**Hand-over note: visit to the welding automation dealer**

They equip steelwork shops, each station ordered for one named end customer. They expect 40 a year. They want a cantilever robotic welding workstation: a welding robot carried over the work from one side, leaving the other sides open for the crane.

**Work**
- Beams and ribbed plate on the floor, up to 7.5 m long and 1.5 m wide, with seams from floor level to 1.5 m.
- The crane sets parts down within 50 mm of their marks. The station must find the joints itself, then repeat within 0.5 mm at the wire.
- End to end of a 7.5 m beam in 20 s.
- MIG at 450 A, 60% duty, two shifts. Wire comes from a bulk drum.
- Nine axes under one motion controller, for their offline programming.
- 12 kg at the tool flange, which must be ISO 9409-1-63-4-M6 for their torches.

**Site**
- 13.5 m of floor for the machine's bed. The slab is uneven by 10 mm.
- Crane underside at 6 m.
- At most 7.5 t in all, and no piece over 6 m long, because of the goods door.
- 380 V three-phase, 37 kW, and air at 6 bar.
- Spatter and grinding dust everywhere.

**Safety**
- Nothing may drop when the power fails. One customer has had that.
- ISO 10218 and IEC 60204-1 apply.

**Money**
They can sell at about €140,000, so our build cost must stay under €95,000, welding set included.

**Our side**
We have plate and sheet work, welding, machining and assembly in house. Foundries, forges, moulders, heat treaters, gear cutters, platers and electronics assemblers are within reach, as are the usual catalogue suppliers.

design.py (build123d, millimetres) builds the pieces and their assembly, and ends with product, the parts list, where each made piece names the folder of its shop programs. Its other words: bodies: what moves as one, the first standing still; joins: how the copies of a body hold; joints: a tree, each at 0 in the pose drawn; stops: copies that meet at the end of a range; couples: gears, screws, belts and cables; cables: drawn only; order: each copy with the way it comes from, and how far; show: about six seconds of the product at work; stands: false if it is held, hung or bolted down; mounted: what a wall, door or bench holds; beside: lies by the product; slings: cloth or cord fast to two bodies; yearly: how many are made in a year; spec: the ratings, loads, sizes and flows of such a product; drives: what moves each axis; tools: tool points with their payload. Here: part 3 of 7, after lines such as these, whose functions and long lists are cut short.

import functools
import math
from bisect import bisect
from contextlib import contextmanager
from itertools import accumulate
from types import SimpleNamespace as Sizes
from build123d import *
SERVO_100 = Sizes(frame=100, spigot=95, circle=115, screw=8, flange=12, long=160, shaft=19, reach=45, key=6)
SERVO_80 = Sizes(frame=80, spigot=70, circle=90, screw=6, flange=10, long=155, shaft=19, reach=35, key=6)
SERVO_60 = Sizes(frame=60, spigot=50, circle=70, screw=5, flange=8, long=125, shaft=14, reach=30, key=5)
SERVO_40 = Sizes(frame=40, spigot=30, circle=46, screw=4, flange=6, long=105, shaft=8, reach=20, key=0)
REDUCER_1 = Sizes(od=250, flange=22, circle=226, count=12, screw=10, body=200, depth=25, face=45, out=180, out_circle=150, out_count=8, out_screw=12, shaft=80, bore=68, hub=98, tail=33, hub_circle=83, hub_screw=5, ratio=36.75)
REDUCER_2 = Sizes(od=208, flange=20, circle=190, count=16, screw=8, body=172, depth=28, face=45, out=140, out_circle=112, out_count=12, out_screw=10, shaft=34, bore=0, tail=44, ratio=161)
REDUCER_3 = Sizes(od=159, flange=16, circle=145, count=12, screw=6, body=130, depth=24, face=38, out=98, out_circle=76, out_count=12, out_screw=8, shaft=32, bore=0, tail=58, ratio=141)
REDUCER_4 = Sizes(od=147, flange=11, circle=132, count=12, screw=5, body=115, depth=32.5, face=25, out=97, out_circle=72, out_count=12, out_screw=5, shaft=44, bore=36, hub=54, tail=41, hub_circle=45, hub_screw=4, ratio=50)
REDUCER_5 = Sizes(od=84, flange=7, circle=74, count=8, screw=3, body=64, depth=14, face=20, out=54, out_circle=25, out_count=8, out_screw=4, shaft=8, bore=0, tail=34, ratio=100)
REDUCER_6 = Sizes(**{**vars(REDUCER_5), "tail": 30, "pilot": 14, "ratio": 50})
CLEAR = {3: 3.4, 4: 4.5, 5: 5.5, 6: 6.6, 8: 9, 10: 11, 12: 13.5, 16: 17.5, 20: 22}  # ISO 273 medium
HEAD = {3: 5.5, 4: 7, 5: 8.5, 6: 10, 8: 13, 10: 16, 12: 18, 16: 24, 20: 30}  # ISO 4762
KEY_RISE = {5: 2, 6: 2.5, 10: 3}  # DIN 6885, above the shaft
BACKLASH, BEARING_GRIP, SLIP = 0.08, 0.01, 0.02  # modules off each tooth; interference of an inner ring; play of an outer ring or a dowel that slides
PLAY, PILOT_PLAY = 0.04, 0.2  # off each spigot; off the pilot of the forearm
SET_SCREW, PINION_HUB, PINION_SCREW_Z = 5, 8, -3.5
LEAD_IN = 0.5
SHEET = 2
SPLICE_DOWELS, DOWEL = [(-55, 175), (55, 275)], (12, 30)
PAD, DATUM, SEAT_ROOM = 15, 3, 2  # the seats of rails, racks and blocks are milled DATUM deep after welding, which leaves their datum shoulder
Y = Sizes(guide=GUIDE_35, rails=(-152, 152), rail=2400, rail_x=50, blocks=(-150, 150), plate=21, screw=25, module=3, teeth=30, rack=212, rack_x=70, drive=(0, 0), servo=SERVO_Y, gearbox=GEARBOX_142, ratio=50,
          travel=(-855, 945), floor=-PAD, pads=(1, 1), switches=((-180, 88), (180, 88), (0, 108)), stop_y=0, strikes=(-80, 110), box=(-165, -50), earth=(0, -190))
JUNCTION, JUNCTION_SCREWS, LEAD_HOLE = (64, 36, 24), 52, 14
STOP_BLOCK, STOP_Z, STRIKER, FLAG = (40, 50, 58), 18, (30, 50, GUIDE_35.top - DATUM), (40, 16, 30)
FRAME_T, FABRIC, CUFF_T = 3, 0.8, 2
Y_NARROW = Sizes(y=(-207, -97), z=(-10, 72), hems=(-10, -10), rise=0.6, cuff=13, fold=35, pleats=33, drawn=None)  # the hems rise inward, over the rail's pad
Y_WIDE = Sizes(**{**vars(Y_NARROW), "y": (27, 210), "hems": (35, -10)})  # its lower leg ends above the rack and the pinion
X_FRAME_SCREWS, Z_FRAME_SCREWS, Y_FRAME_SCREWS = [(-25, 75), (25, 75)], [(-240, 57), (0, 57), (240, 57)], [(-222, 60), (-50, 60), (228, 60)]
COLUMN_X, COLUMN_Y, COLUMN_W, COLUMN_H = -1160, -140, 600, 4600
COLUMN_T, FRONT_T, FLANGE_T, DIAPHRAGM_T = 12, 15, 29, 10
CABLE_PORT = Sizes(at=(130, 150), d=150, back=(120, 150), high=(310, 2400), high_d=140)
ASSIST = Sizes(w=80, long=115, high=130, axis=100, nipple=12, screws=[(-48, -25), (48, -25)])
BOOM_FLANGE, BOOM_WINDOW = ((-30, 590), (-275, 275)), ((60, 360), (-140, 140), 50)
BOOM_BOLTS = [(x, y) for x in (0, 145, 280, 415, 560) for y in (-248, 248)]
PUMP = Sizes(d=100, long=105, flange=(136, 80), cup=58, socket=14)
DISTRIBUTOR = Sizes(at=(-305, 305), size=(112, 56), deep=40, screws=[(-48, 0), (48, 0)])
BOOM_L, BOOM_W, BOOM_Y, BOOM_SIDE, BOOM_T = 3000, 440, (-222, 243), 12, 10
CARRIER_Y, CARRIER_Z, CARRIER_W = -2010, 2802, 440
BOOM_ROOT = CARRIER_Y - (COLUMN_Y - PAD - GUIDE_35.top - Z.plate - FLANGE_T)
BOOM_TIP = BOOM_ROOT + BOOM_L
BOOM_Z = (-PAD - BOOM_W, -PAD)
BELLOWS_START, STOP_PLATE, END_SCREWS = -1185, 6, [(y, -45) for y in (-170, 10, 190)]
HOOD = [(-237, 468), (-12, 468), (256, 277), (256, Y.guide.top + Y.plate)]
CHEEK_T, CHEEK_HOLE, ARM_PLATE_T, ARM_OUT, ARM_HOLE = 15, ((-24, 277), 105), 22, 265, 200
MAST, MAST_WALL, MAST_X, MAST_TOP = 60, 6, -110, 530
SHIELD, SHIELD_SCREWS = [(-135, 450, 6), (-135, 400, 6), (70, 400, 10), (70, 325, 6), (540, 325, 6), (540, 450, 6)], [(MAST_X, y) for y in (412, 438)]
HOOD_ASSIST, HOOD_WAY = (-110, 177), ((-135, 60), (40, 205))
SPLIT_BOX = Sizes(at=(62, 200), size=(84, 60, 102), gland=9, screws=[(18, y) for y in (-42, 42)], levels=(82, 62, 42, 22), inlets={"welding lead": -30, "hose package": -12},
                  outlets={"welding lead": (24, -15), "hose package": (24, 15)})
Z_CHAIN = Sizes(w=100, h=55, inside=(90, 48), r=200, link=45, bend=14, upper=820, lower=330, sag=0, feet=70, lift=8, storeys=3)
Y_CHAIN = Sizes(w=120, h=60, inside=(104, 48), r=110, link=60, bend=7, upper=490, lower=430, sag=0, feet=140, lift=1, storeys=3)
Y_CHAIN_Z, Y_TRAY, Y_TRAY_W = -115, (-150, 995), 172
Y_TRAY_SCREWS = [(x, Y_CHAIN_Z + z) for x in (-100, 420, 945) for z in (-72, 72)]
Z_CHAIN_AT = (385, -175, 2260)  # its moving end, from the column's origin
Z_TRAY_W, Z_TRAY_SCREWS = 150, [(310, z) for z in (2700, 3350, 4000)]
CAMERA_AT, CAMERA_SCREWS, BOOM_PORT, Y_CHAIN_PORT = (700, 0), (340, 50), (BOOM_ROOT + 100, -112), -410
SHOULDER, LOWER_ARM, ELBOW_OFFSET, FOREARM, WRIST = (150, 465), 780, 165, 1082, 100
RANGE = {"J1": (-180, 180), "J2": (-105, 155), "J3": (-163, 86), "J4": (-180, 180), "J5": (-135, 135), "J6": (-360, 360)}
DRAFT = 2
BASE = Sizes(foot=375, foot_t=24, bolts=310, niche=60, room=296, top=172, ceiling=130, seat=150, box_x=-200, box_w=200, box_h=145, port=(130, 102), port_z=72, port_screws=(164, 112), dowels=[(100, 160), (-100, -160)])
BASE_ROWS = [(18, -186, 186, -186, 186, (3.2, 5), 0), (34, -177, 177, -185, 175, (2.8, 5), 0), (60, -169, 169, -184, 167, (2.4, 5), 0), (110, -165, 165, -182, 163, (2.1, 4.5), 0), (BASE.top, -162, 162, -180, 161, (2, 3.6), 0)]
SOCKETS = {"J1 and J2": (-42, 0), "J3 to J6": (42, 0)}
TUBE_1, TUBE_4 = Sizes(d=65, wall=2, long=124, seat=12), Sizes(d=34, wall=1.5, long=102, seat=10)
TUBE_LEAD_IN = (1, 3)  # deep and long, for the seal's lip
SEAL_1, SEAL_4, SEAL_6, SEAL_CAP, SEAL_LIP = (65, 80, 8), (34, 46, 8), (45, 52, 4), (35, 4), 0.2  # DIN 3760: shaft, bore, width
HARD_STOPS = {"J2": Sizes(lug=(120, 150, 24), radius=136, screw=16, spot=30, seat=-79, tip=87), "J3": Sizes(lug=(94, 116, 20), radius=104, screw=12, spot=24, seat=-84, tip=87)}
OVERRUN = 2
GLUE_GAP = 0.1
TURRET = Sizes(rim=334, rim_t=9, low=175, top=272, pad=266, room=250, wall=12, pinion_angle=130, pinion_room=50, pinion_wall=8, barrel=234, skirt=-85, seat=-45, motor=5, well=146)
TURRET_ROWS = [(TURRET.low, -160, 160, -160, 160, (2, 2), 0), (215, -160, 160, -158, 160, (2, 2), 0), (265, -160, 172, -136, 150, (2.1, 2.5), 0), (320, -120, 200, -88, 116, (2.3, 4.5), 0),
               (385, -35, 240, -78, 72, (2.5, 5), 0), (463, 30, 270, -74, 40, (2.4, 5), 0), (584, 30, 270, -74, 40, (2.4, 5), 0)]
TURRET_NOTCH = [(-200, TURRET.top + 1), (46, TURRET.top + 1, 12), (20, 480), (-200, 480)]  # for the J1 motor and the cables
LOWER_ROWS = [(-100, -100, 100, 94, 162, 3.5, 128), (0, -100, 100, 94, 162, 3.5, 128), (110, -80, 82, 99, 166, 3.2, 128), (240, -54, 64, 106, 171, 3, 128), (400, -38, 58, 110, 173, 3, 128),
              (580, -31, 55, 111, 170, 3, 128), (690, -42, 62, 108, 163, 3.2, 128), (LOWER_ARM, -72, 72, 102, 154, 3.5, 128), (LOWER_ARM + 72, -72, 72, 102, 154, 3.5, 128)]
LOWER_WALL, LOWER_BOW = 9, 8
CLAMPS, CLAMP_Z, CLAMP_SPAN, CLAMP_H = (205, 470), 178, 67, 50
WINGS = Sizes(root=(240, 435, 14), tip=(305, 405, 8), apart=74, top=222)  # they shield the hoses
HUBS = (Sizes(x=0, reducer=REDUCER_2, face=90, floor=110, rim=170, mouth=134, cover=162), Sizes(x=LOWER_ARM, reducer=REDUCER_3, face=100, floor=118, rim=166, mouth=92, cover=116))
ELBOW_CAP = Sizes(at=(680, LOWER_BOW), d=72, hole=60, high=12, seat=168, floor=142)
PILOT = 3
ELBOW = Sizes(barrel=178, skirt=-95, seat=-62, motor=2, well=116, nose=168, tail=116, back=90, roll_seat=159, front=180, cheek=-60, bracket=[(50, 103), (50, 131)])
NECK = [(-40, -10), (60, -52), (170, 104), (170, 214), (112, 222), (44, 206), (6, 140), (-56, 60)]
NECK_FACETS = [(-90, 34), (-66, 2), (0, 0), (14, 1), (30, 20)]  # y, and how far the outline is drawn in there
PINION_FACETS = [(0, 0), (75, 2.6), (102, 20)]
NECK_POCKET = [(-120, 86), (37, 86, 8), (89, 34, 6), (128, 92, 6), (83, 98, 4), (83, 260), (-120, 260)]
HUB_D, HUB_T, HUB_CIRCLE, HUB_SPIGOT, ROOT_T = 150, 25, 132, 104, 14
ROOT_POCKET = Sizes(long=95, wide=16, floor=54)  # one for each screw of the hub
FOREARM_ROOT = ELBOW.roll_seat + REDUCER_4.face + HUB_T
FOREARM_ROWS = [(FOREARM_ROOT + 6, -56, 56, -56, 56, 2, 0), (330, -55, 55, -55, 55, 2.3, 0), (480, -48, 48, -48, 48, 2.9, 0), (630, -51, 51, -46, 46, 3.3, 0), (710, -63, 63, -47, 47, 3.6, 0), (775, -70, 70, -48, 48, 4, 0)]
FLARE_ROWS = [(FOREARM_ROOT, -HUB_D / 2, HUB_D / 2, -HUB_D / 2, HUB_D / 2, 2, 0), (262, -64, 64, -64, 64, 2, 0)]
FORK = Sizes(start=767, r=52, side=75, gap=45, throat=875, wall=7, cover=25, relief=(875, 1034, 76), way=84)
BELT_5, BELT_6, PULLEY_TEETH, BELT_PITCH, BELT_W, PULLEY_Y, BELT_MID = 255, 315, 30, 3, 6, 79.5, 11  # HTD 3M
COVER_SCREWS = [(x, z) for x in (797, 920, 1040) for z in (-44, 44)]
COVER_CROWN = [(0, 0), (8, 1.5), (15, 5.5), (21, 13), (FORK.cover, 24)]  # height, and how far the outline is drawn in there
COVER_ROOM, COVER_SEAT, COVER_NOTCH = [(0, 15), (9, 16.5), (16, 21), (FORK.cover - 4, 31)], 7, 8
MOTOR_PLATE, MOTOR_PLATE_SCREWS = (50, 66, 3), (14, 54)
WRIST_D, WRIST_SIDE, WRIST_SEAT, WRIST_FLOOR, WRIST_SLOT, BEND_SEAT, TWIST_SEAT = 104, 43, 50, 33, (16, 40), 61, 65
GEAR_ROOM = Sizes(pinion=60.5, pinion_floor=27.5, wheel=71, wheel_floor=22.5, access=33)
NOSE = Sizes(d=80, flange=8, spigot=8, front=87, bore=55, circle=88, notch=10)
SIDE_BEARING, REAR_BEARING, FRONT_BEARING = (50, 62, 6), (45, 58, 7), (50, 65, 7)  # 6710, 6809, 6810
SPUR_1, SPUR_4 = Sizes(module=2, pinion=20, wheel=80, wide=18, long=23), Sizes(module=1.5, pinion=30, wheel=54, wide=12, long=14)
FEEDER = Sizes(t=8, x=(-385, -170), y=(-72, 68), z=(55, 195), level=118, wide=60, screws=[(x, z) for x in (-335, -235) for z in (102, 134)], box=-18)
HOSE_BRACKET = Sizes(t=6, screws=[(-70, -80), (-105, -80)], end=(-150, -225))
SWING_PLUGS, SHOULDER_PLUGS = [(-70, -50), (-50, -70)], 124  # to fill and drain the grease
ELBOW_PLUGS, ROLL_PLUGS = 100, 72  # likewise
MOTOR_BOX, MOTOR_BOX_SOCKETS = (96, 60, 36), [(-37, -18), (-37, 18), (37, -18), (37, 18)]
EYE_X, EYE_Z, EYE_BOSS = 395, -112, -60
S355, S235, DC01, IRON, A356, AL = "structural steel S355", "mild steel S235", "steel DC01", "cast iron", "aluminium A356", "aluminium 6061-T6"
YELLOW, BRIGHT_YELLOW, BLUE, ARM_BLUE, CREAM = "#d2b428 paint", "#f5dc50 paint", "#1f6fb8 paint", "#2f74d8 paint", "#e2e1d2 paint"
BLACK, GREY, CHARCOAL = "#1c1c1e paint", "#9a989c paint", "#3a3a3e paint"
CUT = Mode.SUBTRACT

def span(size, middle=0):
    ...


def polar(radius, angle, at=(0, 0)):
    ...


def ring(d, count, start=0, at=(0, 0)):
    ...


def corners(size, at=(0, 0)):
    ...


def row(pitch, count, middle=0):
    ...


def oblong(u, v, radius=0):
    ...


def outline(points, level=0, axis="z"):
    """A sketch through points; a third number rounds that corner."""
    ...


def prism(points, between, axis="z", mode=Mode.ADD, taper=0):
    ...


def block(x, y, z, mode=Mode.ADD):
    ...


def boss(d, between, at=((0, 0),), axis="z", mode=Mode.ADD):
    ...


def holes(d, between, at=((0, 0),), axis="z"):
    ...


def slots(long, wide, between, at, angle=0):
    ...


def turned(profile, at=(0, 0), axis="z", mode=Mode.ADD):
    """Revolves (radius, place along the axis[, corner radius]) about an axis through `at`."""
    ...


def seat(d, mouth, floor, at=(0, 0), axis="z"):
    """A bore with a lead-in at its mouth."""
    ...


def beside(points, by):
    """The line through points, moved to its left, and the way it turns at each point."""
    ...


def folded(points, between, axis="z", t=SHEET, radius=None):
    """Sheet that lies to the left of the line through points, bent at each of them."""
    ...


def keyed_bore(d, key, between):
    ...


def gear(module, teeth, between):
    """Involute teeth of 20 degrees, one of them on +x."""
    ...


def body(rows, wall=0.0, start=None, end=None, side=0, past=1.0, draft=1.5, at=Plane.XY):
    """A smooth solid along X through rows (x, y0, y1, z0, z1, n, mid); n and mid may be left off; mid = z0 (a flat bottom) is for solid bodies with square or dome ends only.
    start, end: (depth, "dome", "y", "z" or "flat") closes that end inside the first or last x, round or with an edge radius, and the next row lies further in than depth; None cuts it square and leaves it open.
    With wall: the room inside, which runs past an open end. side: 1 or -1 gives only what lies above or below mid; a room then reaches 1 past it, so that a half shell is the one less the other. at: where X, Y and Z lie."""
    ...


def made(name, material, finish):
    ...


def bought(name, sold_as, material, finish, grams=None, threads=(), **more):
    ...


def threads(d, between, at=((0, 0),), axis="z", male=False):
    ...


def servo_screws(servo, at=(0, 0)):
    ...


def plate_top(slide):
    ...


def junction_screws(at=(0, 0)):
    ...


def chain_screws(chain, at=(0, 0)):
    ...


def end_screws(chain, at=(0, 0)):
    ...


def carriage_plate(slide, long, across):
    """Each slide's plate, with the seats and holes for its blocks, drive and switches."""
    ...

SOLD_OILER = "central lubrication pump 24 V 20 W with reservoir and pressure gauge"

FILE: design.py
@bought("Oil gauge", SOLD_OILER, "steel", "nickel", 80)
def make_oil_gauge():
    with BuildPart() as gauge:
        turned([(0, PUMP.long), (25, PUMP.long), (25, PUMP.long + 18, 3), (21, PUMP.long + 18), (21, PUMP.long + 15), (0, PUMP.long + 15)], axis="y")
    return gauge.part


@bought("Oil reservoir", SOLD_OILER, "PP", "#cfc8b4 plastic", 400)
def make_oil_reservoir():
    top = -PUMP.d / 2 - 6
    with BuildPart() as cup:
        turned([(0, top), (36, top), (34, top - 70, 20), (14, top - 115, 6), (0, top - 115)], (PUMP.cup, 0), "x")
    return cup.part


@bought("Oil distributor", "progressive oil distributor, three outlets", "steel", "#2c2c2e paint", 400)
def make_oil_distributor():
    (long, wide), deep = DISTRIBUTOR.size, DISTRIBUTOR.deep
    with BuildPart() as distributor:
        prism(oblong(span(long), span(wide), 12), (0, 4), "y")
        prism(oblong(span(long - 36), span(wide - 10), 6), (4, deep - 4), "y")
        for x in row(28, 3):  # one metering section for each rack
            prism(oblong((4, deep), span(wide - 4), 10), span(25, x), "x")
            boss(14, span(wide + 8), [(x, deep / 2 + 2)])
        holes(CLEAR[4], (0, 4), DISTRIBUTOR.screws, "y")
    return distributor.part


# ---- Boom, in the frame of the Y slide
BOOM_INSIDE = (BOOM_Z[0] + BOOM_SIDE, BOOM_Z[1] - BOOM_SIDE)
Y_MOVING = MAST_X + MAST / 2 + 10
Y_FIXED = (Y_MOVING + Y_CHAIN.upper - Y_CHAIN.lower, Y_CHAIN_Z)
Z_FIXED = (Z_CHAIN_AT[2] + Z_CHAIN.upper - Z_CHAIN.lower, Z_CHAIN_AT[0] - COLUMN_W / 2)
Z_TRAY_Y = Z_CHAIN_AT[1] + 2 * Z_CHAIN.r + Z_CHAIN.h / 2 + Z_CHAIN.lift


@made("Boom flange", S355, BLUE)
def make_boom_flange():
    with BuildPart() as flange:
        prism(oblong(*BOOM_FLANGE, 8), (0, FLANGE_T))
        prism(oblong(*BOOM_WINDOW), (0, FLANGE_T), mode=CUT)
        holes(CLEAR[20], (0, FLANGE_T), BOOM_BOLTS)
    return flange.part


def boom_side(rear):
    low, high = BOOM_Y
    with BuildPart() as side:
        prism([(BOOM_ROOT, low), (BOOM_TIP, low), (BOOM_TIP, high), (BOOM_ROOT + 700, high), (BOOM_ROOT + 430, high + 65), (BOOM_ROOT, high + 120)], (0, BOOM_SIDE))
        if rear:
            holes(CABLE_PORT.high_d, (0, BOOM_SIDE), [BOOM_PORT])
            holes(6, (0, BOOM_SIDE), corners(CAMERA_SCREWS, CAMERA_AT))
            holes(LEAD_HOLE, (0, BOOM_SIDE), [CAMERA_AT])
        else:
            holes(56, (0, BOOM_SIDE), [(BOOM_ROOT + 70, -95)])
    return side.part


@made("Boom face", S355, BLUE)
def make_boom_face():
    return boom_side(False)


@made("Boom back", S355, BLUE)
def make_boom_back():
    return boom_side(True)


@made("Boom bottom", S355, BLUE)
def make_boom_bottom():
    with BuildPart() as plate:
        block((BOOM_ROOT, BOOM_TIP), (0, BOOM_T), BOOM_INSIDE)
    return plate.part


@made("Boom top", S355, BLUE)
def make_boom_top():
    with BuildPart() as plate:
        block((BOOM_ROOT, BOOM_TIP), (-BOOM_T, 0), BOOM_INSIDE)
        holes(6, (-BOOM_T, 0), Y_TRAY_SCREWS + end_screws(Y_CHAIN, Y_FIXED), "y")
        prism(oblong(span(150, Y_CHAIN_PORT), span(Y_CHAIN.w + 10, Y_CHAIN_Z), 20), (-BOOM_T, 0), "y", CUT)  # cable way
    return plate.part


@made("Boom diaphragm", S235, BLUE)
def make_boom_diaphragm():
    with BuildPart() as plate:
        prism(oblong((BOOM_Y[0] + BOOM_T, BOOM_Y[1] - BOOM_T), BOOM_INSIDE, 25), span(DIAPHRAGM_T), "x")
        holes(280, span(DIAPHRAGM_T), [(sum(BOOM_Y) / 2, sum(BOOM_Z) / 2)], "x")
    return plate.part


@made("Boom cap", S235, BLUE)
def make_boom_cap():
    with BuildPart() as cap:
        block((0, BOOM_T), BOOM_Y, BOOM_Z)
        holes(6, (0, BOOM_T), END_SCREWS, "x")
    return cap.part


@made("Bellows end plate", S235, "zinc steel")
def make_bellows_end_plate():
    with BuildPart() as plate:
        block((0, FRAME_T), BOOM_Y, (-60, 80))
        holes(CLEAR[6], (0, FRAME_T), END_SCREWS, "x")
    return plate.part


@made("Bellows stop", S235, BLACK)
def make_bellows_stop():
    with BuildPart() as plate:
        block((0, STOP_PLATE), BOOM_Y, (-PAD, 80))
    return plate.part


@made("Y chain tray", DC01, BLACK)
def make_y_chain_tray():
    with BuildPart() as tray:
        far, near = span(Y_TRAY_W, Y_CHAIN_Z)
        folded([(70, near), (0, near), (0, far), (70, far)], Y_TRAY, "x")
        holes(CLEAR[6], (0, SHEET), Y_TRAY_SCREWS + end_screws(Y_CHAIN, Y_FIXED), "y")
    return tray.part


@made("Z chain tray", DC01, BLACK)
def make_z_chain_tray():
    with BuildPart() as tray:
        folded([(0, Z_TRAY_SCREWS[0][0] + 20), (0, Z_TRAY_Y), (Z_TRAY_W, Z_TRAY_Y), (Z_TRAY_W, Z_TRAY_Y - 50)], (2650, 4050))
        holes(CLEAR[6], (Z_TRAY_Y, Z_TRAY_Y + SHEET), [(x, z) for z, x in end_screws(Z_CHAIN, Z_FIXED)], "y")
        holes(CLEAR[6], (0, SHEET), Z_TRAY_SCREWS, "x")
    return tray.part


@made("Z chain bracket", S235, BLUE)
def make_z_chain_bracket():
    with BuildPart() as bracket:
        block((BOOM_W / 2 - Z_CHAIN_AT[0], Z_CHAIN.w / 2 + 25), (-50, 42), (-12, 0))
        prism(oblong(*[span(size + 6) for size in Z_CHAIN.inside], 4), (-12, 0), mode=CUT)
        holes(8, (-12, 0), chain_screws(Z_CHAIN))
    return bracket.part


@bought("Scan camera", "stereo line-scan camera 24 V 30 W, range 2 to 4 m", "aluminium", BLACK, 2900)
def make_scan_camera():
    with BuildPart() as camera:
        block(span(370), span(80), (-6, 0))
        prism(oblong(span(310), span(80), 12), (-100, -6))
        boss(44, (-48, -40), [(x, -55) for x in row(110, 3)], "y")
        holes(CLEAR[6], (-6, 0), corners(CAMERA_SCREWS))
    return camera.part


# ---- Y carriage
CHEEK_X = CARRIER_W / 2 - CHEEK_T / 2
HOOD_FRONT_SCREWS, HOOD_TOP_SCREWS = (-200, -50), (120, 230)


@made("Y plate", S355, BLUE)
def make_y_plate():
    with BuildPart() as plate:
        carriage_plate(Y, CARRIER_W, (HOOD[0][0], HOOD[-1][0]))
        holes(6, (plate_top(Y) - 14, plate_top(Y)), [(x + u, y + v) for (x, y), unit in ((HOOD_ASSIST, ASSIST), (SPLIT_BOX.at, SPLIT_BOX)) for u, v in unit.screws])
        for side in (-1, 1):
            holes(6, (side * CARRIER_W / 2, side * (CARRIER_W / 2 - 14)), Y_FRAME_SCREWS, "x")
    return plate.part


@made("Y cheek", S355, BLUE)
def make_y_cheek():
    with BuildPart() as cheek:
        prism([(HOOD[0][0], plate_top(Y)), HOOD[0], (*HOOD[1], 4), (*HOOD[2], 4), HOOD[3]], span(CHEEK_T), "x")
        holes(CHEEK_HOLE[1], span(CHEEK_T), [CHEEK_HOLE[0]], "x")
        holes(6, (HOOD[0][1] - 14, HOOD[0][1]), [(0, y) for y in HOOD_FRONT_SCREWS])
        holes(6, (HOOD[-1][0] - 14, HOOD[-1][0]), [(0, z) for z in HOOD_TOP_SCREWS], "y")
    return cheek.part


@made("Arm plate", S355, CHARCOAL)
def make_arm_plate():
    with BuildPart() as plate:
        block(span(CARRIER_W), (-ARM_PLATE_T, 0), (Y.guide.top, HOOD[0][1]))
        holes(16, (-ARM_PLATE_T, 0), corners((BASE.bolts, BASE.bolts), (0, ARM_OUT)), "y")
        holes(ARM_HOLE, (-ARM_PLATE_T, 0), [(0, ARM_OUT)], "y")
        holes(DOWEL[0], (-ARM_PLATE_T, 0), [(-y, ARM_OUT + x) for x, y in BASE.dowels], "y")
    return plate.part


@made("Hood", DC01, CREAM)
def make_hood():
    with BuildPart() as hood:
        folded(HOOD, span(CARRIER_W + 8), "x")
        holes(CLEAR[6], (HOOD[0][1], HOOD[0][1] + SHEET), [(x, y) for x in (-CHEEK_X, CHEEK_X) for y in HOOD_FRONT_SCREWS])
        holes(CLEAR[6], (HOOD[-1][0], HOOD[-1][0] + SHEET), [(x, z) for x in (-CHEEK_X, CHEEK_X) for z in HOOD_TOP_SCREWS], "y")
        prism(oblong(*HOOD_WAY, 10), (HOOD[-1][0], HOOD[-1][0] + SHEET), "y", CUT)  # cable way
    return hood.part


@made("Y bellows frame", S235, BLACK)
def make_y_bellows_frame():
    with BuildPart() as frame:
        block((0, FRAME_T), (HOOD[0][0], BOOM_Y[1]), Y_WIDE.z)
        for y in (*[(b.y[0] + b.cuff, b.y[1] - b.cuff) for b in (Y_WIDE, Y_NARROW)], span(STOP_BLOCK[1] + 4)):
            block((0, FRAME_T), y, (-PAD, 46), CUT)
        holes(CLEAR[6], (0, FRAME_T), Y_FRAME_SCREWS, "x")
    return frame.part


@made("Chain mast", S235, CHARCOAL)
def make_chain_mast():
    with BuildPart() as mast:
        prism(oblong(span(MAST), span(MAST), 2 * MAST_WALL), (215, MAST_TOP), "y")
        prism(oblong(span(MAST - 2 * MAST_WALL), span(MAST - 2 * MAST_WALL), MAST_WALL), (215, MAST_TOP), "y", CUT)
        holes(6, (-MAST / 2, MAST_WALL - MAST / 2), [(0, y) for _, y in SHIELD_SCREWS])
    return mast.part


@made("Chain shield", DC01, CREAM)
def make_chain_shield():
    with BuildPart() as shield:
        prism(SHIELD, (-4, 0))
        holes(CLEAR[6], (-4, 0), SHIELD_SCREWS)
    return shield.part


@made("Chain arm", S235, CHARCOAL)
def make_chain_arm():
    with BuildPart() as arm:
        prism(oblong(span(MAST), (Y_CHAIN_Z - 85, Y.guide.top), 5), (0, 10), "x")
        holes(8, (0, 10), [(v, u) for u, v in chain_screws(Y_CHAIN, (Y_CHAIN_Z, 0))], "x")
    return arm.part


# ---- Arm. Each casting is its skin, less the room of its core, less what is machined.
def lean(height):
    return abs(height) * math.tan(math.radians(DRAFT))


def faceted(points, levels):
    """Flat facets between copies of an outline (x, z), each at its y and drawn in by so much."""
    around = [p[:2] for p in (points[-1], *points, points[0])]
    return Solid.make_loft([outline([(*q, *p[2:]) for p, q in zip(points, beside(around, by)[0][1:])], y, "y").outer_wire() for y, by in levels], ruled=True)


def reducer_seat(r, level, skirt, at, axis):
    """The bore, the counterbore and the tapped circle for a reducer whose output looks towards `skirt`."""
    way = math.copysign(1, level - skirt)
    holes(r.od + 4, (skirt, level), [at], axis)
    seat(r.body, level, level + way * (r.depth + 1), at, axis)
    holes(r.screw, (level, level + way * (2 * r.screw + 3)), ring(r.circle, r.count, 0, at), axis)


def tube_bore(tube):
    return tube.d - 2 * tube.wall


def guard_tube(tube):
    """Keeps the cables off a reducer's fast hollow shaft. One end is bonded."""
    r, bore, (deep, long) = tube.d / 2, tube_bore(tube) / 2, TUBE_LEAD_IN
    with BuildPart() as guard:
        turned([(bore, 0), (r, 0), (r, tube.long - long), (r - deep, tube.long), (bore, tube.long)])
    return guard.part


@made("Swing tube", AL, "aluminium")
def make_swing_tube():
    return guard_tube(TUBE_1)


@made("Roll tube", AL, "aluminium")
def make_roll_tube():
    return guard_tube(TUBE_4)


def shaft_seal(shaft, bore, wide):
    """Its lip is drawn into the shaft that it presses on."""
    lip, heel = shaft / 2 - SEAL_LIP, shaft / 2 + 1
    with BuildPart() as seal:
        turned([(heel, 0), (bore / 2, 0), (bore / 2, wide), (heel, wide), (lip, 0.6 * wide), (lip, 0.4 * wide)])
    return seal.part


@bought("Swing seal", "radial shaft seal 65 x 80 x 8", "rubber NBR", "black rubber")
def make_swing_seal():
    return shaft_seal(*SEAL_1)


@bought("Roll seal", "radial shaft seal 34 x 46 x 8", "rubber NBR", "black rubber")
def make_roll_seal():
    return shaft_seal(*SEAL_4)


@bought("Twist seal", "radial shaft seal 45 x 52 x 4", "rubber NBR", "black rubber")
def make_twist_seal():
    return shaft_seal(*SEAL_6)


@bought("Sealing cap", "rubber-coated gearbox end cap 35 x 4", "rubber NBR", "black rubber")
def make_sealing_cap():
    with BuildPart() as cap:
        boss(SEAL_CAP[0], (0, SEAL_CAP[1]))
        holes(SEAL_CAP[0] - 4, (1.5, SEAL_CAP[1]))
    return cap.part


def stop_places(joint, at=(0, 0)):
    """Where the stop screws stand on the turret (J2) or the elbow (J3), as (x, z)."""
    stop = HARD_STOPS[joint]
    beyond = OVERRUN + math.degrees(math.asin((stop.lug[2] + HEAD[stop.screw]) / 2 / stop.radius))
    return [polar(stop.radius, 90 - angle if joint == "J2" else angle - 90, at) for angle in (RANGE[joint][0] - beyond, RANGE[joint][1] + beyond)]


def stop_lug(joint, way=1, at=0):
    start, end, wide = HARD_STOPS[joint].lug
    return oblong(sorted((at + way * start, at + way * end)), span(wide), 4)


def stop_bosses(joint, at):
    """Ears on the barrel, with draft both ways from the parting at y = 0."""
    stop = HARD_STOPS[joint]
    with BuildSketch(Plane.XZ, mode=Mode.PRIVATE) as ears:
        for centre in stop_places(joint, at):
            SlotCenterPoint(Vector(centre) * 0.9 + Vector(at) * 0.1, centre, 2 * (stop.screw + 3 + lean(stop.seat)))
    extrude(ears.sketch, amount=2 - stop.seat, taper=DRAFT)
    extrude(ears.sketch, amount=-stop.screw / 2, taper=30)


def stop_seats(joint, at):
    stop = HARD_STOPS[joint]
    holes(stop.spot, (stop.seat - 8, stop.seat), stop_places(joint, at), "y")
    holes(stop.screw, (stop.seat, stop.seat + 2 * stop.screw), stop_places(joint, at), "y")


STANDING = Plane((0, 0, 0), x_dir=(0, 0, 1), z_dir=(1, 0, 0))
BASE_BOLTS = corners((BASE.bolts, BASE.bolts))


@functools.cache
def base_skin():
    """Round in front, with flat flanks that run back to the connector face; it flares into its foot, with a niche for each bolt."""
    with BuildPart() as skin:
        add(body(BASE_ROWS, draft=0, at=STANDING))
        for at in BASE_BOLTS:
            turned([(0, 0), (BASE.niche / 2, 0), (BASE.niche / 2 + lean(BASE.top), BASE.top), (0, BASE.top)], at, mode=CUT)
        prism(oblong(span(BASE.foot), span(BASE.foot), 30), (0, BASE.foot_t + 2), taper=DRAFT)
        turned([(0, BASE.top), (148, BASE.top), (146, BASE.seat - 2, 4), (104, BASE.seat - 2, 3), (102, BASE.seat + PILOT), (0, BASE.seat + PILOT)], mode=CUT)
        prism(oblong((BASE.box_x - 5, -100), span(BASE.box_w), 10), (0, BASE.box_h), taper=1.2)
    return skin.part


@functools.cache
def base_room():
    with BuildPart() as room:
        turned([(0, 0), (BASE.room / 2, 0), (BASE.room / 2 - lean(BASE.ceiling), BASE.ceiling + 2, 10), (95, BASE.ceiling + 2, 3), (92, BASE.ceiling - 3), (0, BASE.ceiling - 3)])
        prism(oblong((BASE.box_x + 10, -100), span(BASE.box_w - 56), 8), (0, BASE.box_h - 20), taper=DRAFT)
    return room.part


@made("Arm base", IRON, ARM_BLUE)
def make_arm_base():
    with BuildPart() as base:
        add(base_skin())
        add(base_room(), mode=CUT)
        holes(CLEAR[16], (0, BASE.foot_t), BASE_BOLTS)
        holes(32, (BASE.foot_t, BASE.foot_t + 5), BASE_BOLTS)
        seat(REDUCER_1.out, BASE.seat + PILOT, BASE.seat)
        holes(22, (BASE.ceiling - 5, BASE.ceiling), ring(REDUCER_1.out_circle, REDUCER_1.out_count))
        holes(70, (0, BASE.seat))
        seat(SEAL_1[1], BASE.seat, BASE.seat - SEAL_1[2])
        holes(DOWEL[0] + SLIP, (0, DOWEL[1] / 2 + 2), BASE.dowels)
        holes(CLEAR[12], (BASE.ceiling, BASE.seat), ring(REDUCER_1.out_circle, REDUCER_1.out_count))
        block((BASE.box_x - 20, BASE.box_x), span(BASE.foot), (0, BASE.top), CUT)
        prism(oblong(span(BASE.port[0]), span(BASE.port[1], BASE.port_z), 12), (BASE.box_x, BASE.box_x + 20), "x", CUT)
        holes(5, (BASE.box_x, BASE.box_x + 13), corners(BASE.port_screws, (0, BASE.port_z)), "x")
    return base.part


@made("Connector plate", S235, "zinc steel")
def make_connector_plate():
    with BuildPart() as plate:
        prism(oblong(*[span(pitch + 18) for pitch in BASE.port_screws], 6), (0, 3))
        holes(CLEAR[5], (0, 3), corners(BASE.port_screws))
        holes(32.5, (0, 3), SOCKETS.values())
        holes(16.5, (0, 3))
    return plate.part


def panel_nut(d, t):
    with BuildPart() as nut:
        prism(ring(d + 12, 6), (-t - 5, -t))
        holes(d, (-t - 5, -t))
    return nut.part


def fine(d, between, male, pitch=1.5):
    return [{"male": male, "d": d, "pitch": pitch, "from": [0, 0, between[0]], "to": [0, 0, between[1]]}]


def bulkhead():
    with BuildPart() as socket:
        turned([(0, -12), (16, -12), (16, 0), (21, 0), (21, 22), (17, 24), (14, 48), (0, 48)])
    return socket.part


@bought("Shoulder socket", "keyed hybrid connector M32, 8 contacts of 40 A and 12 signal contacts, with plug", "aluminium", "nickel", 130, fine(32, (0, -12), True))
def make_shoulder_socket():
    return bulkhead()


@bought("Arm socket", "keyed hybrid connector M32, 16 contacts of 13 A and 24 signal contacts, with plug", "aluminium", "nickel", 110, fine(32, (0, -12), True))
def make_arm_socket():
    return bulkhead()


@bought("Socket nut", "lock nut M32 x 1.5", "brass", "nickel", None, fine(32, (-3, -8), False))
def make_socket_nut():
    return panel_nut(32, 3)


@bought("Signal nut", "lock nut M16 x 1.5", "brass", "nickel", None, fine(16, (0, -5), False))
def make_signal_nut():
    return panel_nut(16, 0)


@bought("Signal socket", "keyed screened connector M16, 12 poles, with plug", "aluminium", "nickel", 30, fine(16, (0, -9), True))
def make_signal_socket():
    with BuildPart() as socket:
        turned([(0, -9), (8, -9), (8, 0), (11, 0), (11, 22), (7, 36), (0, 36)])
    return socket.part


SWING_SEAT = BASE.seat + REDUCER_1.face
SWING_PINION = polar(SPUR_1.module * (SPUR_1.pinion + SPUR_1.wheel) / 2, TURRET.pinion_angle)
SWING_FLOOR = TURRET.pad - SERVO_100.reach - 2
MOTOR_PAD = oblong(span(108, SWING_PINION[0]), span(108, SWING_PINION[1]), 11)
BRACKET_PAD = oblong((-185, -40), (-185, -40), 11)
UPRIGHT = Plane((0, 0, 0), x_dir=(0, 0, 1), z_dir=(0, 1, 0))


@functools.cache
def turret_skin():
    """One shell flows from the round rim to the shoulder."""
    t, r = TURRET, TURRET.barrel / 2
    with BuildPart() as skin:
        add(body(TURRET_ROWS, end=(119, "dome"), at=UPRIGHT))
        prism(oblong(span(124, SWING_PINION[0]), (225, t.top + 30), 16), (0, SWING_PINION[1] + 57), "y", taper=DRAFT)  # the boss of the J1 motor
        add(faceted(TURRET_NOTCH, [(-t.rim, -lean(t.rim)), (0, 0), (t.rim, -lean(t.rim))]), mode=CUT)
        turned([(0, t.low), (t.rim / 2, t.low), (t.rim / 2, t.low + t.rim_t, 3), (t.rim / 2 - 16, t.low + 2 * t.rim_t), (0, t.low + 2 * t.rim_t)])
        stop_bosses("J2", SHOULDER)
        turned([(0, t.skirt), (r - lean(t.skirt), t.skirt, 4), (r, -6), (0, -6)], SHOULDER, "y")
    return skin.part


@functools.cache
def turret_room():
    """The shell's inside, less the walls round both reducers, round the J1 pinion and under the notch."""
    t = TURRET
    with BuildPart() as room:
        add(body(TURRET_ROWS[:-1], t.wall, past=0, at=UPRIGHT))
        prism([(-t.rim, 238), (TURRET_NOTCH[1][0] + 16, 238, 8), (TURRET_NOTCH[2][0] + 16, 500), (-t.rim, 500)], span(2 * t.rim), "y", CUT)
        turned([(0, t.low + 17), (128, t.low + 17), (128, 228, 8), (110, 240, 8), (110, t.room + t.wall, 8), (0, t.room + t.wall)], mode=CUT)
        holes(t.pinion_room + 2 * t.pinion_wall, (SWING_FLOOR - t.pinion_wall, t.room), [SWING_PINION])  # shuts the grease in
        turned([(0, t.low), (96, t.low), (96, t.room, 4), (0, t.room)])
        turned([(0, -t.rim), (116, -t.rim), (116, t.seat + 14), (102, t.seat + 32), (85, t.motor - 8), (85, t.rim), (0, t.rim)], SHOULDER, "y", CUT)
        holes(44, (-t.rim, HARD_STOPS["J2"].seat + 44), stop_places("J2", SHOULDER)[1:], "y")
    return room.part


@made("Turret", A356, ARM_BLUE)
def make_turret():
    with BuildPart() as turret:
        add(turret_skin())
        add(turret_room(), mode=CUT)
        reducer_seat(REDUCER_1, SWING_SEAT, TURRET.low, (0, 0), "z")
        reducer_seat(REDUCER_2, TURRET.seat, TURRET.skirt, SHOULDER, "y")
        stop_seats("J2", SHOULDER)
        holes(tube_bore(TUBE_1), (TURRET.room - 1, TURRET.top + 1))
        seat(TUBE_1.d + GLUE_GAP, TURRET.room, TURRET.room + TUBE_1.seat)
        holes(8, (TURRET.room, TURRET.pad), SWING_PLUGS)
        holes(8, (TURRET.seat, TURRET.motor), ring(SHOULDER_PLUGS, 2, 90, SHOULDER), "y")
        prism(MOTOR_PAD, (TURRET.pad, TURRET.top + 1), mode=CUT)
        seat(SERVO_100.spigot, TURRET.pad, TURRET.pad - 4, SWING_PINION)
        holes(TURRET.pinion_room, (SWING_FLOOR, TURRET.pad), [SWING_PINION])
        holes(8, (TURRET.pad - 17, TURRET.pad), servo_screws(SERVO_100, SWING_PINION))
        holes(TURRET.well, (TURRET.motor, TURRET.rim), [SHOULDER], "y")
        seat(SERVO_100.spigot, TURRET.motor, TURRET.seat, SHOULDER, "y")
        holes(8, (TURRET.motor - 21, TURRET.motor), servo_screws(SERVO_100, SHOULDER), "y")
        prism(BRACKET_PAD, (TURRET.pad, TURRET.top + 1), mode=CUT)
        holes(6, (TURRET.pad - 13, TURRET.pad), HOSE_BRACKET.screws)
    return turret.part


@made("Hose bracket", S235, ARM_BLUE)
def make_hose_bracket():
    with BuildPart() as bracket:
        x, y = HOSE_BRACKET.end
        prism([(-56, -66, 10), (-125, -66, 10), (x - 30, y + 35, 30), (x - 30, y - 45, 10), (x + 30, y - 45, 10), (x + 40, y + 45, 30), (-56, -105, 10)], (0, HOSE_BRACKET.t))
        holes(CLEAR[6], (0, HOSE_BRACKET.t), HOSE_BRACKET.screws)
        holes(6, (0, HOSE_BRACKET.t), [(x, v) for v in span(CLAMP_SPAN, y)])
    return bracket.part


def spur_wheel(spur, r):
    """Centred on the reducer's input hub, which enters from z = 0."""
    with BuildPart() as wheel:
        gear(spur.module, spur.wheel, (0, spur.wide))
        holes(r.bore, (0, spur.wide))
        seat(r.hub, 0, 2)
        holes(CLEAR[r.hub_screw], (0, spur.wide), ring(r.hub_circle, 6))
        holes(r.hub + 2, (spur.wide - r.hub_screw - 1, spur.wide))
    return wheel.part


def hub_radius(servo):
    """The set screw on the motor's key ends flush with the pinion's hub."""
    return servo.shaft / 2 + KEY_RISE[servo.key] + SET_SCREW


def spur_pinion(spur, servo):
    with BuildPart() as pinion:
        gear(spur.module, spur.pinion, (0, spur.long))
        boss(2 * hub_radius(servo), (-PINION_HUB, 0))
        keyed_bore(servo.shaft, servo.key, (-PINION_HUB, spur.long))
        seat(servo.shaft, -PINION_HUB, 0)
        holes(4, (0, hub_radius(servo)), [(0, PINION_SCREW_Z)], "x")
    return pinion.part


@made("Swing wheel", "case-hardening steel 16MnCr5", "steel")
def make_swing_wheel():
    return spur_wheel(SPUR_1, REDUCER_1)


@made("Swing pinion", "case-hardening steel 16MnCr5", "steel")
def make_swing_pinion():
    return spur_pinion(SPUR_1, SERVO_100)


@made("Roll wheel", "case-hardening steel 16MnCr5", "steel")
def make_roll_wheel():
    return spur_wheel(SPUR_4, REDUCER_4)


@made("Roll pinion", "case-hardening steel 16MnCr5", "steel")
def make_roll_pinion():
    return spur_pinion(SPUR_4, SERVO_60)


LOWER_ENDS = {"start": (99, "z"), "end": (71, "z")}
CLAMP_HOLES = [(x, y) for x in CLAMPS for y in span(CLAMP_SPAN, LOWER_BOW)]


@functools.cache
def lower_arm_skin():
    """x from the shoulder to the elbow, z away from the arm's middle plane."""
    parting = LOWER_ROWS[0][6]
    with BuildPart() as skin:
        add(body(LOWER_ROWS, **LOWER_ENDS))
        for hub in HUBS:
            foot, rim = hub.reducer.out / 2 + 8, hub.cover / 2
            turned([(0, hub.face - PILOT), (foot, hub.face - PILOT), (rim + 4, parting), (rim, hub.rim), (0, hub.rim)], (hub.x, 0))
        turned([(0, parting), (ELBOW_CAP.d / 2 + 6, parting), (ELBOW_CAP.d / 2 + 2, ELBOW_CAP.seat), (0, ELBOW_CAP.seat)], ELBOW_CAP.at)
        for x in CLAMPS:
            prism(oblong(span(32, x), span(88, LOWER_BOW), 10), (parting, CLAMP_Z), taper=DRAFT)
        for y in span(WINGS.apart, LOWER_BOW):
            loft([outline(oblong((start, end), span(t, y), 0.45 * t), z) for (start, end, t), z in ((WINGS.root, parting + 12), (WINGS.tip, WINGS.top))], ruled=True)
        for joint, way, hub in zip(("J2", "J3"), (1, -1), HUBS):
            prism(stop_lug(joint, way, hub.x), (HARD_STOPS[joint].tip, HARD_STOPS[joint].tip + 22), taper=-DRAFT)
    return skin.part


@functools.cache
def lower_arm_room():
    with BuildPart() as room:
        add(body(LOWER_ROWS, LOWER_WALL, **LOWER_ENDS))
        for hub in HUBS:
            holes(hub.cover - 4, (hub.face, hub.floor + 3), [(hub.x, 0)])
            holes(hub.cover + 2, (hub.rim - 22, hub.rim), [(hub.x, 0)])
            boss(hub.mouth - 6, (hub.floor + 3, hub.rim), [(hub.x, 0)])
        holes(18, (CLAMP_Z - 22, CLAMP_Z), CLAMP_HOLES[:2])
    return room.part


def cover_screws(hub):
    return ring((hub.cover + hub.mouth) / 2, 4, 45)


@made("Lower arm", IRON, ARM_BLUE)
def make_lower_arm():
    with BuildPart() as arm:
        add(lower_arm_skin())
        add(lower_arm_room(), mode=CUT)
        for hub in HUBS:
            r, at = hub.reducer, (hub.x, 0)
            seat(r.out, hub.face - PILOT, hub.face, at)
            holes(hub.mouth, (hub.floor, hub.rim), [at])
            holes(CLEAR[r.out_screw], (hub.face, hub.floor), ring(r.out_circle, r.out_count, 0, at))
            holes(4, (hub.rim - 11, hub.rim), [(hub.x + x, y) for x, y in cover_screws(hub)])
        holes(6, (CLAMP_Z - 13, CLAMP_Z), CLAMP_HOLES)
        holes(ELBOW_CAP.hole, (ELBOW_CAP.floor, ELBOW_CAP.seat), [ELBOW_CAP.at])
    return arm.part


def hub_cover(hub):
    with BuildPart() as cover:
        boss(hub.cover, (0, 3))
        holes(CLEAR[4], (0, 3), cover_screws(hub))
    return cover.part


@made("Shoulder cover", "aluminium 5052-H32", ARM_BLUE)
def make_shoulder_cover():
    return hub_cover(HUBS[0])


@made("Elbow cover", "aluminium 5052-H32", ARM_BLUE)
def make_elbow_cover():
    return hub_cover(HUBS[1])

@bought("Elbow cap", "domed blanking plug for a hole of 60", "rubber EPDM", "black rubber")
def make_elbow_cap():
    c = ELBOW_CAP
    with BuildPart() as cap:
        turned([(0, 6), (c.hole / 2 - 4, 6), (c.hole / 2 - 4, -8), (c.hole / 2 - 1, -8), (c.hole / 2 + 0.3, -4), (c.hole / 2 + 0.3, 0), (c.d / 2, 0), (c.d / 2 - 2, c.high, 8), (0, c.high)])
    return cap.part


@bought("Hose saddle", "two-hole hose saddle 50 x 50", "PA6", "black plastic")
def make_hose_saddle():
    with BuildPart() as saddle:
        prism([(-40, 0), (40, 0), (40, 4), (28, 4), (28, CLAMP_H + 3, 17), (-28, CLAMP_H + 3, 17), (-28, 4), (-40, 4)], span(24), "x")
        prism([(-25, 0), (25, 0), (25, CLAMP_H, 14), (-25, CLAMP_H, 14)], span(24), "x", CUT)
        holes(CLEAR[6], (0, 4), [(0, y) for y in span(CLAMP_SPAN)])
    return saddle.part


ROLL_AXIS = (0, ELBOW_OFFSET)
ROLL_PINION = (SPUR_4.module * (SPUR_4.pinion + SPUR_4.wheel) / 2, ELBOW_OFFSET)


@functools.cache
def elbow_skin():
    """A faceted neck runs from the J3 barrel into the roll tube, which tapers behind its reducer."""
    e = ELBOW
    with BuildPart() as skin:
        turned([(0, e.back - 8), (e.tail / 2, e.back - 8), (e.nose / 2, e.roll_seat - 14, 30), (e.nose / 2, e.front), (0, e.front)], ROLL_AXIS, "x")
        add(faceted(oblong((e.back - 40, e.back + 56), span(96, ELBOW_OFFSET), 10), PINION_FACETS))
        prism([(e.back - 5, 0), (e.back - 2, 120), (0, 120), (0, -120), (e.back - 2, -120)], span(e.nose, ELBOW_OFFSET), mode=CUT)
        add(faceted([(*p, 12) for p in NECK], NECK_FACETS))
        turned([(0, e.skirt), (e.barrel / 2 - lean(e.skirt) / 1.5, e.skirt, 3), (e.barrel / 2, 0), (e.barrel / 2 - 1, e.motor + 8, 6), (0, e.motor + 8)], axis="y")
        stop_bosses("J3", (0, 0))
    return skin.part


@functools.cache
def elbow_room():
    """The J4 motor and the junction box lie behind the cheek."""
    with BuildPart() as room:
        prism(NECK_POCKET, (ELBOW.cheek, 60), "y")
    return room.part


@made("Elbow casing", A356, ARM_BLUE)
def make_elbow_casing():
    with BuildPart() as casing:
        e = ELBOW
        add(elbow_skin())
        add(elbow_room(), mode=CUT)
        reducer_seat(REDUCER_3, e.seat, e.skirt, (0, 0), "y")
        holes(e.well, (e.motor, 60), axis="y")
        seat(SERVO_80.spigot, e.motor, e.seat, axis="y")
        holes(6, (e.motor - 15, e.motor), servo_screws(SERVO_80), "y")
        reducer_seat(REDUCER_4, e.roll_seat, e.front, ROLL_AXIS, "x")
        holes(92, (e.back + 14, e.roll_seat), [ROLL_AXIS], "x")
        holes(tube_bore(TUBE_4), (e.back - 8, e.back + 14), [ROLL_AXIS], "x")
        holes(TUBE_4.d + GLUE_GAP, (e.back + 14 - TUBE_4.seat, e.back + 14), [ROLL_AXIS], "x")
        prism(oblong((25, 135), span(70, ELBOW_OFFSET), 11), (e.back - 8, e.back), "x", CUT)
        seat(SERVO_60.spigot, e.back, e.back + SERVO_60.reach + 3, ROLL_PINION, "x")
        holes(5, (e.back, e.back + 11), servo_screws(SERVO_60, ROLL_PINION), "x")
        holes(8, (e.cheek - 19, e.cheek), e.bracket, "y")
        stop_seats("J3", (0, 0))
        holes(8, (e.seat, e.motor), ring(ELBOW_PLUGS, 2, 90), "y")
        holes(24, (e.back - 8, e.back), ring(ROLL_PLUGS, 2, 90, ROLL_AXIS), "x")
        holes(8, (e.back, e.back + 14), ring(ROLL_PLUGS, 2, 90, ROLL_AXIS), "x")
    return casing.part


@made("Feeder bracket", S355, BLACK)
def make_feeder_bracket():
    with BuildPart() as bracket:
        folded([(FEEDER.x[0] + 30, FEEDER.y[1]), (FEEDER.x[1] + 15, FEEDER.y[1]), (-80, ELBOW.cheek), (66, ELBOW.cheek)], span(FEEDER.wide, FEEDER.level), t=FEEDER.t)
        holes(CLEAR[8], (ELBOW.cheek, FEEDER.y[1] + FEEDER.t), ELBOW.bracket + FEEDER.screws, "y")
        holes(4, (ELBOW.cheek, ELBOW.cheek + FEEDER.t), [(x, FEEDER.level) for x in span(JUNCTION_SCREWS, FEEDER.box)], "y")
    return bracket.part


@bought("Motor junction box", "sealed servo distribution box 250 V 20 A: keyed hybrid trunk socket of 40 poles, four motor sockets of 10 poles", "PBT-GF30", "black plastic", 280)
def make_motor_junction_box():
    long, wide, high = MOTOR_BOX
    with BuildPart() as box:
        prism(oblong(span(long), span(wide), 5), (0, high - 8))
        boss(32, (high - 8, high))
        boss(18, (high - 8, high), MOTOR_BOX_SOCKETS)
        holes(CLEAR[4], (0, high), junction_screws())
    return box.part


@bought("Split box", "insulated hose package split box 500 A: current stud for 4 x 35 and 120 mm2, gas and water couplings, feeder plug, with glands", "PA6-GF30", "#232325 plastic", 1200)
def make_split_box():
    """The single lines from the Y chain enter its top."""
    (long, wide, high), gland, ear = SPLIT_BOX.size, SPLIT_BOX.gland, SPLIT_BOX.screws[1]
    with BuildPart() as box:
        prism(oblong(span(long), span(wide), 3), (0, high))
        prism(oblong(span(20, ear[0]), span(2 * ear[1] + 16), 4), (0, 6))
        for name, d in (("welding lead", 18), ("hose package", 13)):
            boss(d, (wide / 2, wide / 2 + gland), [(SPLIT_BOX.inlets[name], z) for z in SPLIT_BOX.levels], "y")
        boss(28, (high, high + gland), SPLIT_BOX.outlets.values())
        holes(CLEAR[6], (0, 6), SPLIT_BOX.screws)
    return box.part


@bought("Wire feeder", "four-roll robot wire feeder 24 V 90 W, insulated, with gas valve and brass inserts", "PA6-GF30", "#232325 plastic", 6000, threads(8, (FEEDER.y[1], FEEDER.y[1] - 16), FEEDER.screws, "y"))
def make_wire_feeder():
    with BuildPart() as feeder:
        (x0, x1), (y0, y1), (z0, z1) = FEEDER.x, FEEDER.y, FEEDER.z
        prism([(x0, z0, 10), (x1 - 70, z0, 10), (x1, z0 + 60, 10), (x1, z1, 10), (x0, z1, 10)], FEEDER.y, "y")
        block(span(4, x0 + 90), (y0, y0 + 3), FEEDER.z, CUT)
        prism(oblong((x0 + 20, x1 - 20), (y0 + 20, y1 - 20), 12), (z1, z1 + 12))  # lid over the rolls
        boss(44, (x1, x1 + 40), [ROLL_AXIS], "x")  # torch connector
        boss(24, (x0 - 20, x0), [ROLL_AXIS], "x")  # wire inlet
        holes(8, (y1 - 16, y1), FEEDER.screws, "y")
    return feeder.part


@made("Forearm hub", AL, ARM_BLUE)
def make_forearm_hub():
    with BuildPart() as hub:
        turned([(20, SEAL_4[2]), (SEAL_4[1] / 2, SEAL_4[2]), (SEAL_4[1] / 2, LEAD_IN), (SEAL_4[1] / 2 + LEAD_IN, 0), (REDUCER_4.out / 2, 0), (REDUCER_4.out / 2, -2), (ELBOW.nose / 2 - 3, -2), (ELBOW.nose / 2 - 3, 6), (HUB_D / 2, HUB_T), ((HUB_SPIGOT - PILOT_PLAY) / 2, HUB_T), ((HUB_SPIGOT - PILOT_PLAY) / 2, HUB_T + PILOT), (42, HUB_T + PILOT), (42, 11), (20, 11)])
        holes(CLEAR[5], (0, 11), ring(REDUCER_4.out_circle, REDUCER_4.out_count))
        holes(6, (HUB_T - 16, HUB_T), ring(HUB_CIRCLE, 8, 22.5))
    return hub.part


ROOT_POCKETS = [oblong((FOREARM_ROOT + ROOT_T, FOREARM_ROOT + ROOT_T + ROOT_POCKET.long), span(ROOT_POCKET.wide, polar(HUB_CIRCLE / 2, angle)[1]), 3) for angle in (-22.5, 22.5)]
WRIST_MOTORS = ((-1, FOREARM - BELT_5), (1, FOREARM - BELT_6))


def fork_side(radius, level):
    """The outline of the prongs and of their covers, as a sketch at y = level."""
    with BuildSketch(Plane.XZ.offset(-level), mode=Mode.PRIVATE) as sketch:
        with Locations(((FORK.start + FOREARM) / 2, 0)):
            SlotCenterToCenter(FOREARM - FORK.start, 2 * radius)
    return sketch.sketch


@functools.cache
def forearm_skin():
    with BuildPart() as skin:
        add(body(FLARE_ROWS + FOREARM_ROWS[1:]))
        turned([(0, EYE_BOSS), (11, EYE_BOSS), (14, -45), (0, -45)], (EYE_X, 0))
        extrude(fork_side(FORK.r, 0), amount=FORK.side, both=True)
    return skin.part


@functools.cache
def forearm_room():
    with BuildPart() as room:
        add(body(FOREARM_ROWS, FORK.wall, past=6))
        prism(oblong((740, FORK.throat - 12), span(76), 16), span(2 * FORK.side - 24), "y")
        prism(oblong(span(60), span(FORK.way), 12), (FORK.start - 12, FORK.throat + 5), "x")  # the torch cable passes beside the motors
        prism(oblong(FORK.relief[:2], span(FORK.relief[2]), 14), span(2 * (FORK.side - FORK.wall)), "y")
    return room.part


@made("Forearm", A356, ARM_BLUE)
def make_forearm():
    with BuildPart() as forearm:
        axis = (FOREARM, 0)
        add(forearm_skin())
        add(forearm_room(), mode=CUT)
        prism(oblong((FORK.throat, FOREARM + 100), span(2 * FORK.gap), 12), span(3 * FORK.r), mode=CUT)
        holes(HUB_SPIGOT, (FOREARM_ROOT, FOREARM_ROOT + PILOT + 1), axis="x")
        holes(CLEAR[6], (FOREARM_ROOT, FOREARM_ROOT + ROOT_T), ring(HUB_CIRCLE, 8, 22.5), "x")
        for axis_name in "yz":
            for side in (-1, 1):
                for pocket in ROOT_POCKETS:
                    prism(pocket, (side * ROOT_POCKET.floor, side * HUB_D), axis_name, CUT)
        for side, x in WRIST_MOTORS:
            face = side * FORK.side
            prism(oblong(span(48, x), span(43), 4), (face, face - side * 22), "y", CUT)
            holes(4, (face, face - side * 12), corners(MOTOR_PLATE_SCREWS, (x, 0)) + COVER_SCREWS, "y")
        for side, r, level in ((-1, REDUCER_5, BEND_SEAT), (1, REDUCER_6, TWIST_SEAT)):
            holes(r.od + 1, (side * FORK.side, side * (level - r.flange)), [axis], "y")
            seat(r.body, side * (level - r.flange), 0, axis, "y")
            holes(r.screw, (side * FORK.side, 0), ring(r.circle, r.count, 0, axis), "y")
        holes(10, (EYE_Z, 0), [(EYE_X, 0)])
    return forearm.part


@bought("Cable eye", "cable guide eye M10 x 55, grade 8.8, ring 14", "steel", "blackened steel", None, threads(10, (EYE_BOSS - 12, EYE_BOSS + 16), male=True))
def make_cable_eye():
    with BuildPart() as eye:
        boss(10, (EYE_Z, EYE_BOSS + 16))
        boss(28, span(12), [(0, EYE_Z)], "x")
        holes(14, span(12), [(0, EYE_Z)], "x")
    return eye.part


def crowned(levels):
    """A smooth loft through the cover's outline, drawn in at each height."""
    return Solid.make_loft([fork_side(FORK.r - 1 - by, y).faces()[0].outer_wire() for y, by in levels])


@made("Belt cover", A356, ARM_BLUE)
def make_belt_cover():
    with BuildPart() as cover:
        add(crowned(COVER_CROWN))
        add(crowned(COVER_ROOM), mode=CUT)
        holes(CLEAR[4], (0, FORK.cover), COVER_SCREWS, "y")
        holes(COVER_NOTCH, (COVER_SEAT, FORK.cover), COVER_SCREWS, "y")
        for x, z in COVER_SCREWS:
            block(span(COVER_NOTCH, x), (COVER_SEAT, FORK.cover), (z, math.copysign(FORK.r, z)), CUT)
    return cover.part


@made("Motor plate", S235, "zinc steel")
def make_motor_plate():
    with BuildPart() as plate:
        long, wide, t = MOTOR_PLATE
        prism(oblong(span(long), span(wide), 18), (0, t))
        holes(SERVO_40.spigot + 0.2, (0, t))
        holes(CLEAR[4], (0, t), servo_screws(SERVO_40))
        slots(8.5, CLEAR[4], (0, t), corners(MOTOR_PLATE_SCREWS))  # to tighten the belt
    return plate.part


PULLEY_R = PULLEY_TEETH * BELT_PITCH / (2 * math.pi)
SET_SCREW_AT = [(0, 3.25)]


@bought("Set screw", "ISO4026 M4x5", "steel", "blackened steel")
def make_set_screw():
    with BuildPart() as screw:
        turned([(0, -SET_SCREW), (1.5, -SET_SCREW), (2, 0.5 - SET_SCREW), (2, 0), (0, 0)])
        prism(ring(2.3, 6), (-2.3, 0), mode=CUT)
    return screw.part


@bought("Pulley", "timing pulley HTD 3M, 30 teeth, 6 mm belt, bore 8", "aluminium 6061", "aluminium", None, [t for axis in "xy" for t in threads(4, (4, 10), SET_SCREW_AT, axis)])
def make_pulley():
    with BuildPart() as pulley:
        (low, high), r = span(BELT_W + 1, BELT_MID), PULLEY_R - 0.4  # teeth
        turned([(4, 0), (10, 0), (10, low - 1), (16, low - 1), (16, low), (r, low), (r, high), (16, high), (16, high + 1), (4, high + 1)])
        for axis in "xy":
            holes(4, (0, 10), SET_SCREW_AT, axis)
    return pulley.part


def belt(centres):
    with BuildPart() as loop:
        with BuildSketch():
            with Locations((-centres / 2, 0)):
                SlotCenterToCenter(centres, 2 * PULLEY_R + 1.6)
                SlotCenterToCenter(centres, 2 * PULLEY_R - 0.8, mode=CUT)
        extrude(amount=BELT_W / 2, both=True)
    return loop.part


@bought("Bend belt", "timing belt HTD 3M, 6 wide, 600 long", "rubber", "black rubber", flexible=True)
def make_bend_belt():
    return belt(BELT_5)


@bought("Twist belt", "timing belt HTD 3M, 6 wide, 720 long", "rubber", "black rubber", flexible=True)
def make_twist_belt():
    return belt(BELT_6)


NOSE_BACK, NOSE_SCREWS, NOSE_NOTCHES = WRIST_SEAT - NOSE.spigot, ring(NOSE.circle, 4, 45), range(45, 360, 90)


def fork_flats():
    for side in (-1, 1):
        block(span(2 * WRIST_D), (side * WRIST_SIDE, side * WRIST_D), span(2 * WRIST_D), CUT)


@made("Wrist", AL, ARM_BLUE)
def make_wrist():
    """The bevel gears lie in a grease room of their own, walled off from the torch cable's slot."""
    g = GEAR_ROOM
    with BuildPart() as wrist:
        turned([(0, WRIST_SEAT), (WRIST_D / 2, WRIST_SEAT), (WRIST_D / 2, 0), (0, 0)], axis="x")
        Sphere(WRIST_D / 2, arc_size1=-90, arc_size2=0, rotation=(0, 90, 90), align=None)
        fork_flats()
        block((-WRIST_D, WRIST_SLOT[0]), span(WRIST_SLOT[1]), span(2 * WRIST_D), CUT)  # the torch cable swings in here
        holes(g.pinion, (g.pinion_floor, WRIST_SIDE), axis="y")
        seat(SIDE_BEARING[1] + SLIP, WRIST_SIDE, WRIST_SIDE - SIDE_BEARING[2], axis="y")
        holes(g.access, (-WRIST_FLOOR, g.pinion_floor), axis="y")  # the key reaches the J5 screws through here; then it is capped
        holes(SEAL_CAP[0], (g.pinion_floor - SEAL_CAP[1], g.pinion_floor), axis="y")
        seat(REDUCER_5.out, -WRIST_SIDE, REDUCER_5.face - BEND_SEAT, axis="y")
        holes(CLEAR[REDUCER_5.out_screw], (-WRIST_SIDE, -WRIST_FLOOR), ring(REDUCER_5.out_circle, REDUCER_5.out_count), "y")
        seat(g.wheel, WRIST_SEAT, g.wheel_floor, axis="x")
        seat(SEAL_6[1], g.wheel_floor, g.wheel_floor - SEAL_6[2], axis="x")
        holes(SEAL_6[0] + 1, (WRIST_SLOT[0] - 2, g.wheel_floor), axis="x")
        holes(5, (WRIST_SEAT - 13, WRIST_SEAT), NOSE_SCREWS, "x")
    return wrist.part


@made("Wrist nose", AL, ARM_BLUE)
def make_wrist_nose():
    """Along z from the J5 axis."""
    n, spigot, rear, front = NOSE, (GEAR_ROOM.wheel - PLAY) / 2, (REAR_BEARING[1] + SLIP) / 2, (FRONT_BEARING[1] + SLIP) / 2
    rear_floor, front_floor = NOSE_BACK + REAR_BEARING[2], n.front - FRONT_BEARING[2]
    with BuildPart() as nose:
        turned([(rear + LEAD_IN, NOSE_BACK), (spigot, NOSE_BACK), (spigot, WRIST_SEAT), (WRIST_D / 2, WRIST_SEAT), (WRIST_D / 2, WRIST_SEAT + n.flange + 2), (n.d / 2, n.front), (front + LEAD_IN, n.front), (front, n.front - LEAD_IN),
                (front, front_floor), (front - 2, front_floor), (front - 2, front_floor - 20), (n.bore / 2, front_floor - 20), (n.bore / 2, rear_floor), (rear, rear_floor), (rear, NOSE_BACK + LEAD_IN)])
        fork_flats()
        holes(CLEAR[5], (WRIST_SEAT, n.front), NOSE_SCREWS)
        for angle in NOSE_NOTCHES:
            slots(30, n.notch, (WRIST_SEAT + n.flange, n.front), [polar(n.circle / 2 + 10, angle)], angle)
    return nose.part


def bearing_ring(size, outer):
    bore, outside, wide = size
    with BuildPart() as race:
        boss(outside if outer else bore + 5, (0, wide))
        holes(bore + 5.1 if outer else bore, (0, wide))
    return race.part


SOLD_SIDE, SOLD_REAR, SOLD_FRONT = [f"sealed thin section ball bearing {number}-2RS, {d} x {od} x {wide}" for number, (d, od, wide) in ((6710, SIDE_BEARING), (6809, REAR_BEARING), (6810, FRONT_BEARING))]


@bought("Wrist bearing inner", SOLD_SIDE, "bearing steel", "steel")
def make_wrist_bearing_inner():
    return bearing_ring(SIDE_BEARING, False)


@bought("Wrist bearing outer", SOLD_SIDE, "bearing steel", "steel")
def make_wrist_bearing_outer():
    return bearing_ring(SIDE_BEARING, True)


@bought("Rear bearing inner", SOLD_REAR, "bearing steel", "steel")
def make_rear_bearing_inner():
    return bearing_ring(REAR_BEARING, False)


@bought("Rear bearing outer", SOLD_REAR, "bearing steel", "steel")
def make_rear_bearing_outer():
    return bearing_ring(REAR_BEARING, True)


@bought("Front bearing inner", SOLD_FRONT, "bearing steel", "steel")
def make_front_bearing_inner():
    return bearing_ring(FRONT_BEARING, False)


@bought("Front bearing outer", SOLD_FRONT, "bearing steel", "steel")
def make_front_bearing_outer():
    return bearing_ring(FRONT_BEARING, True)
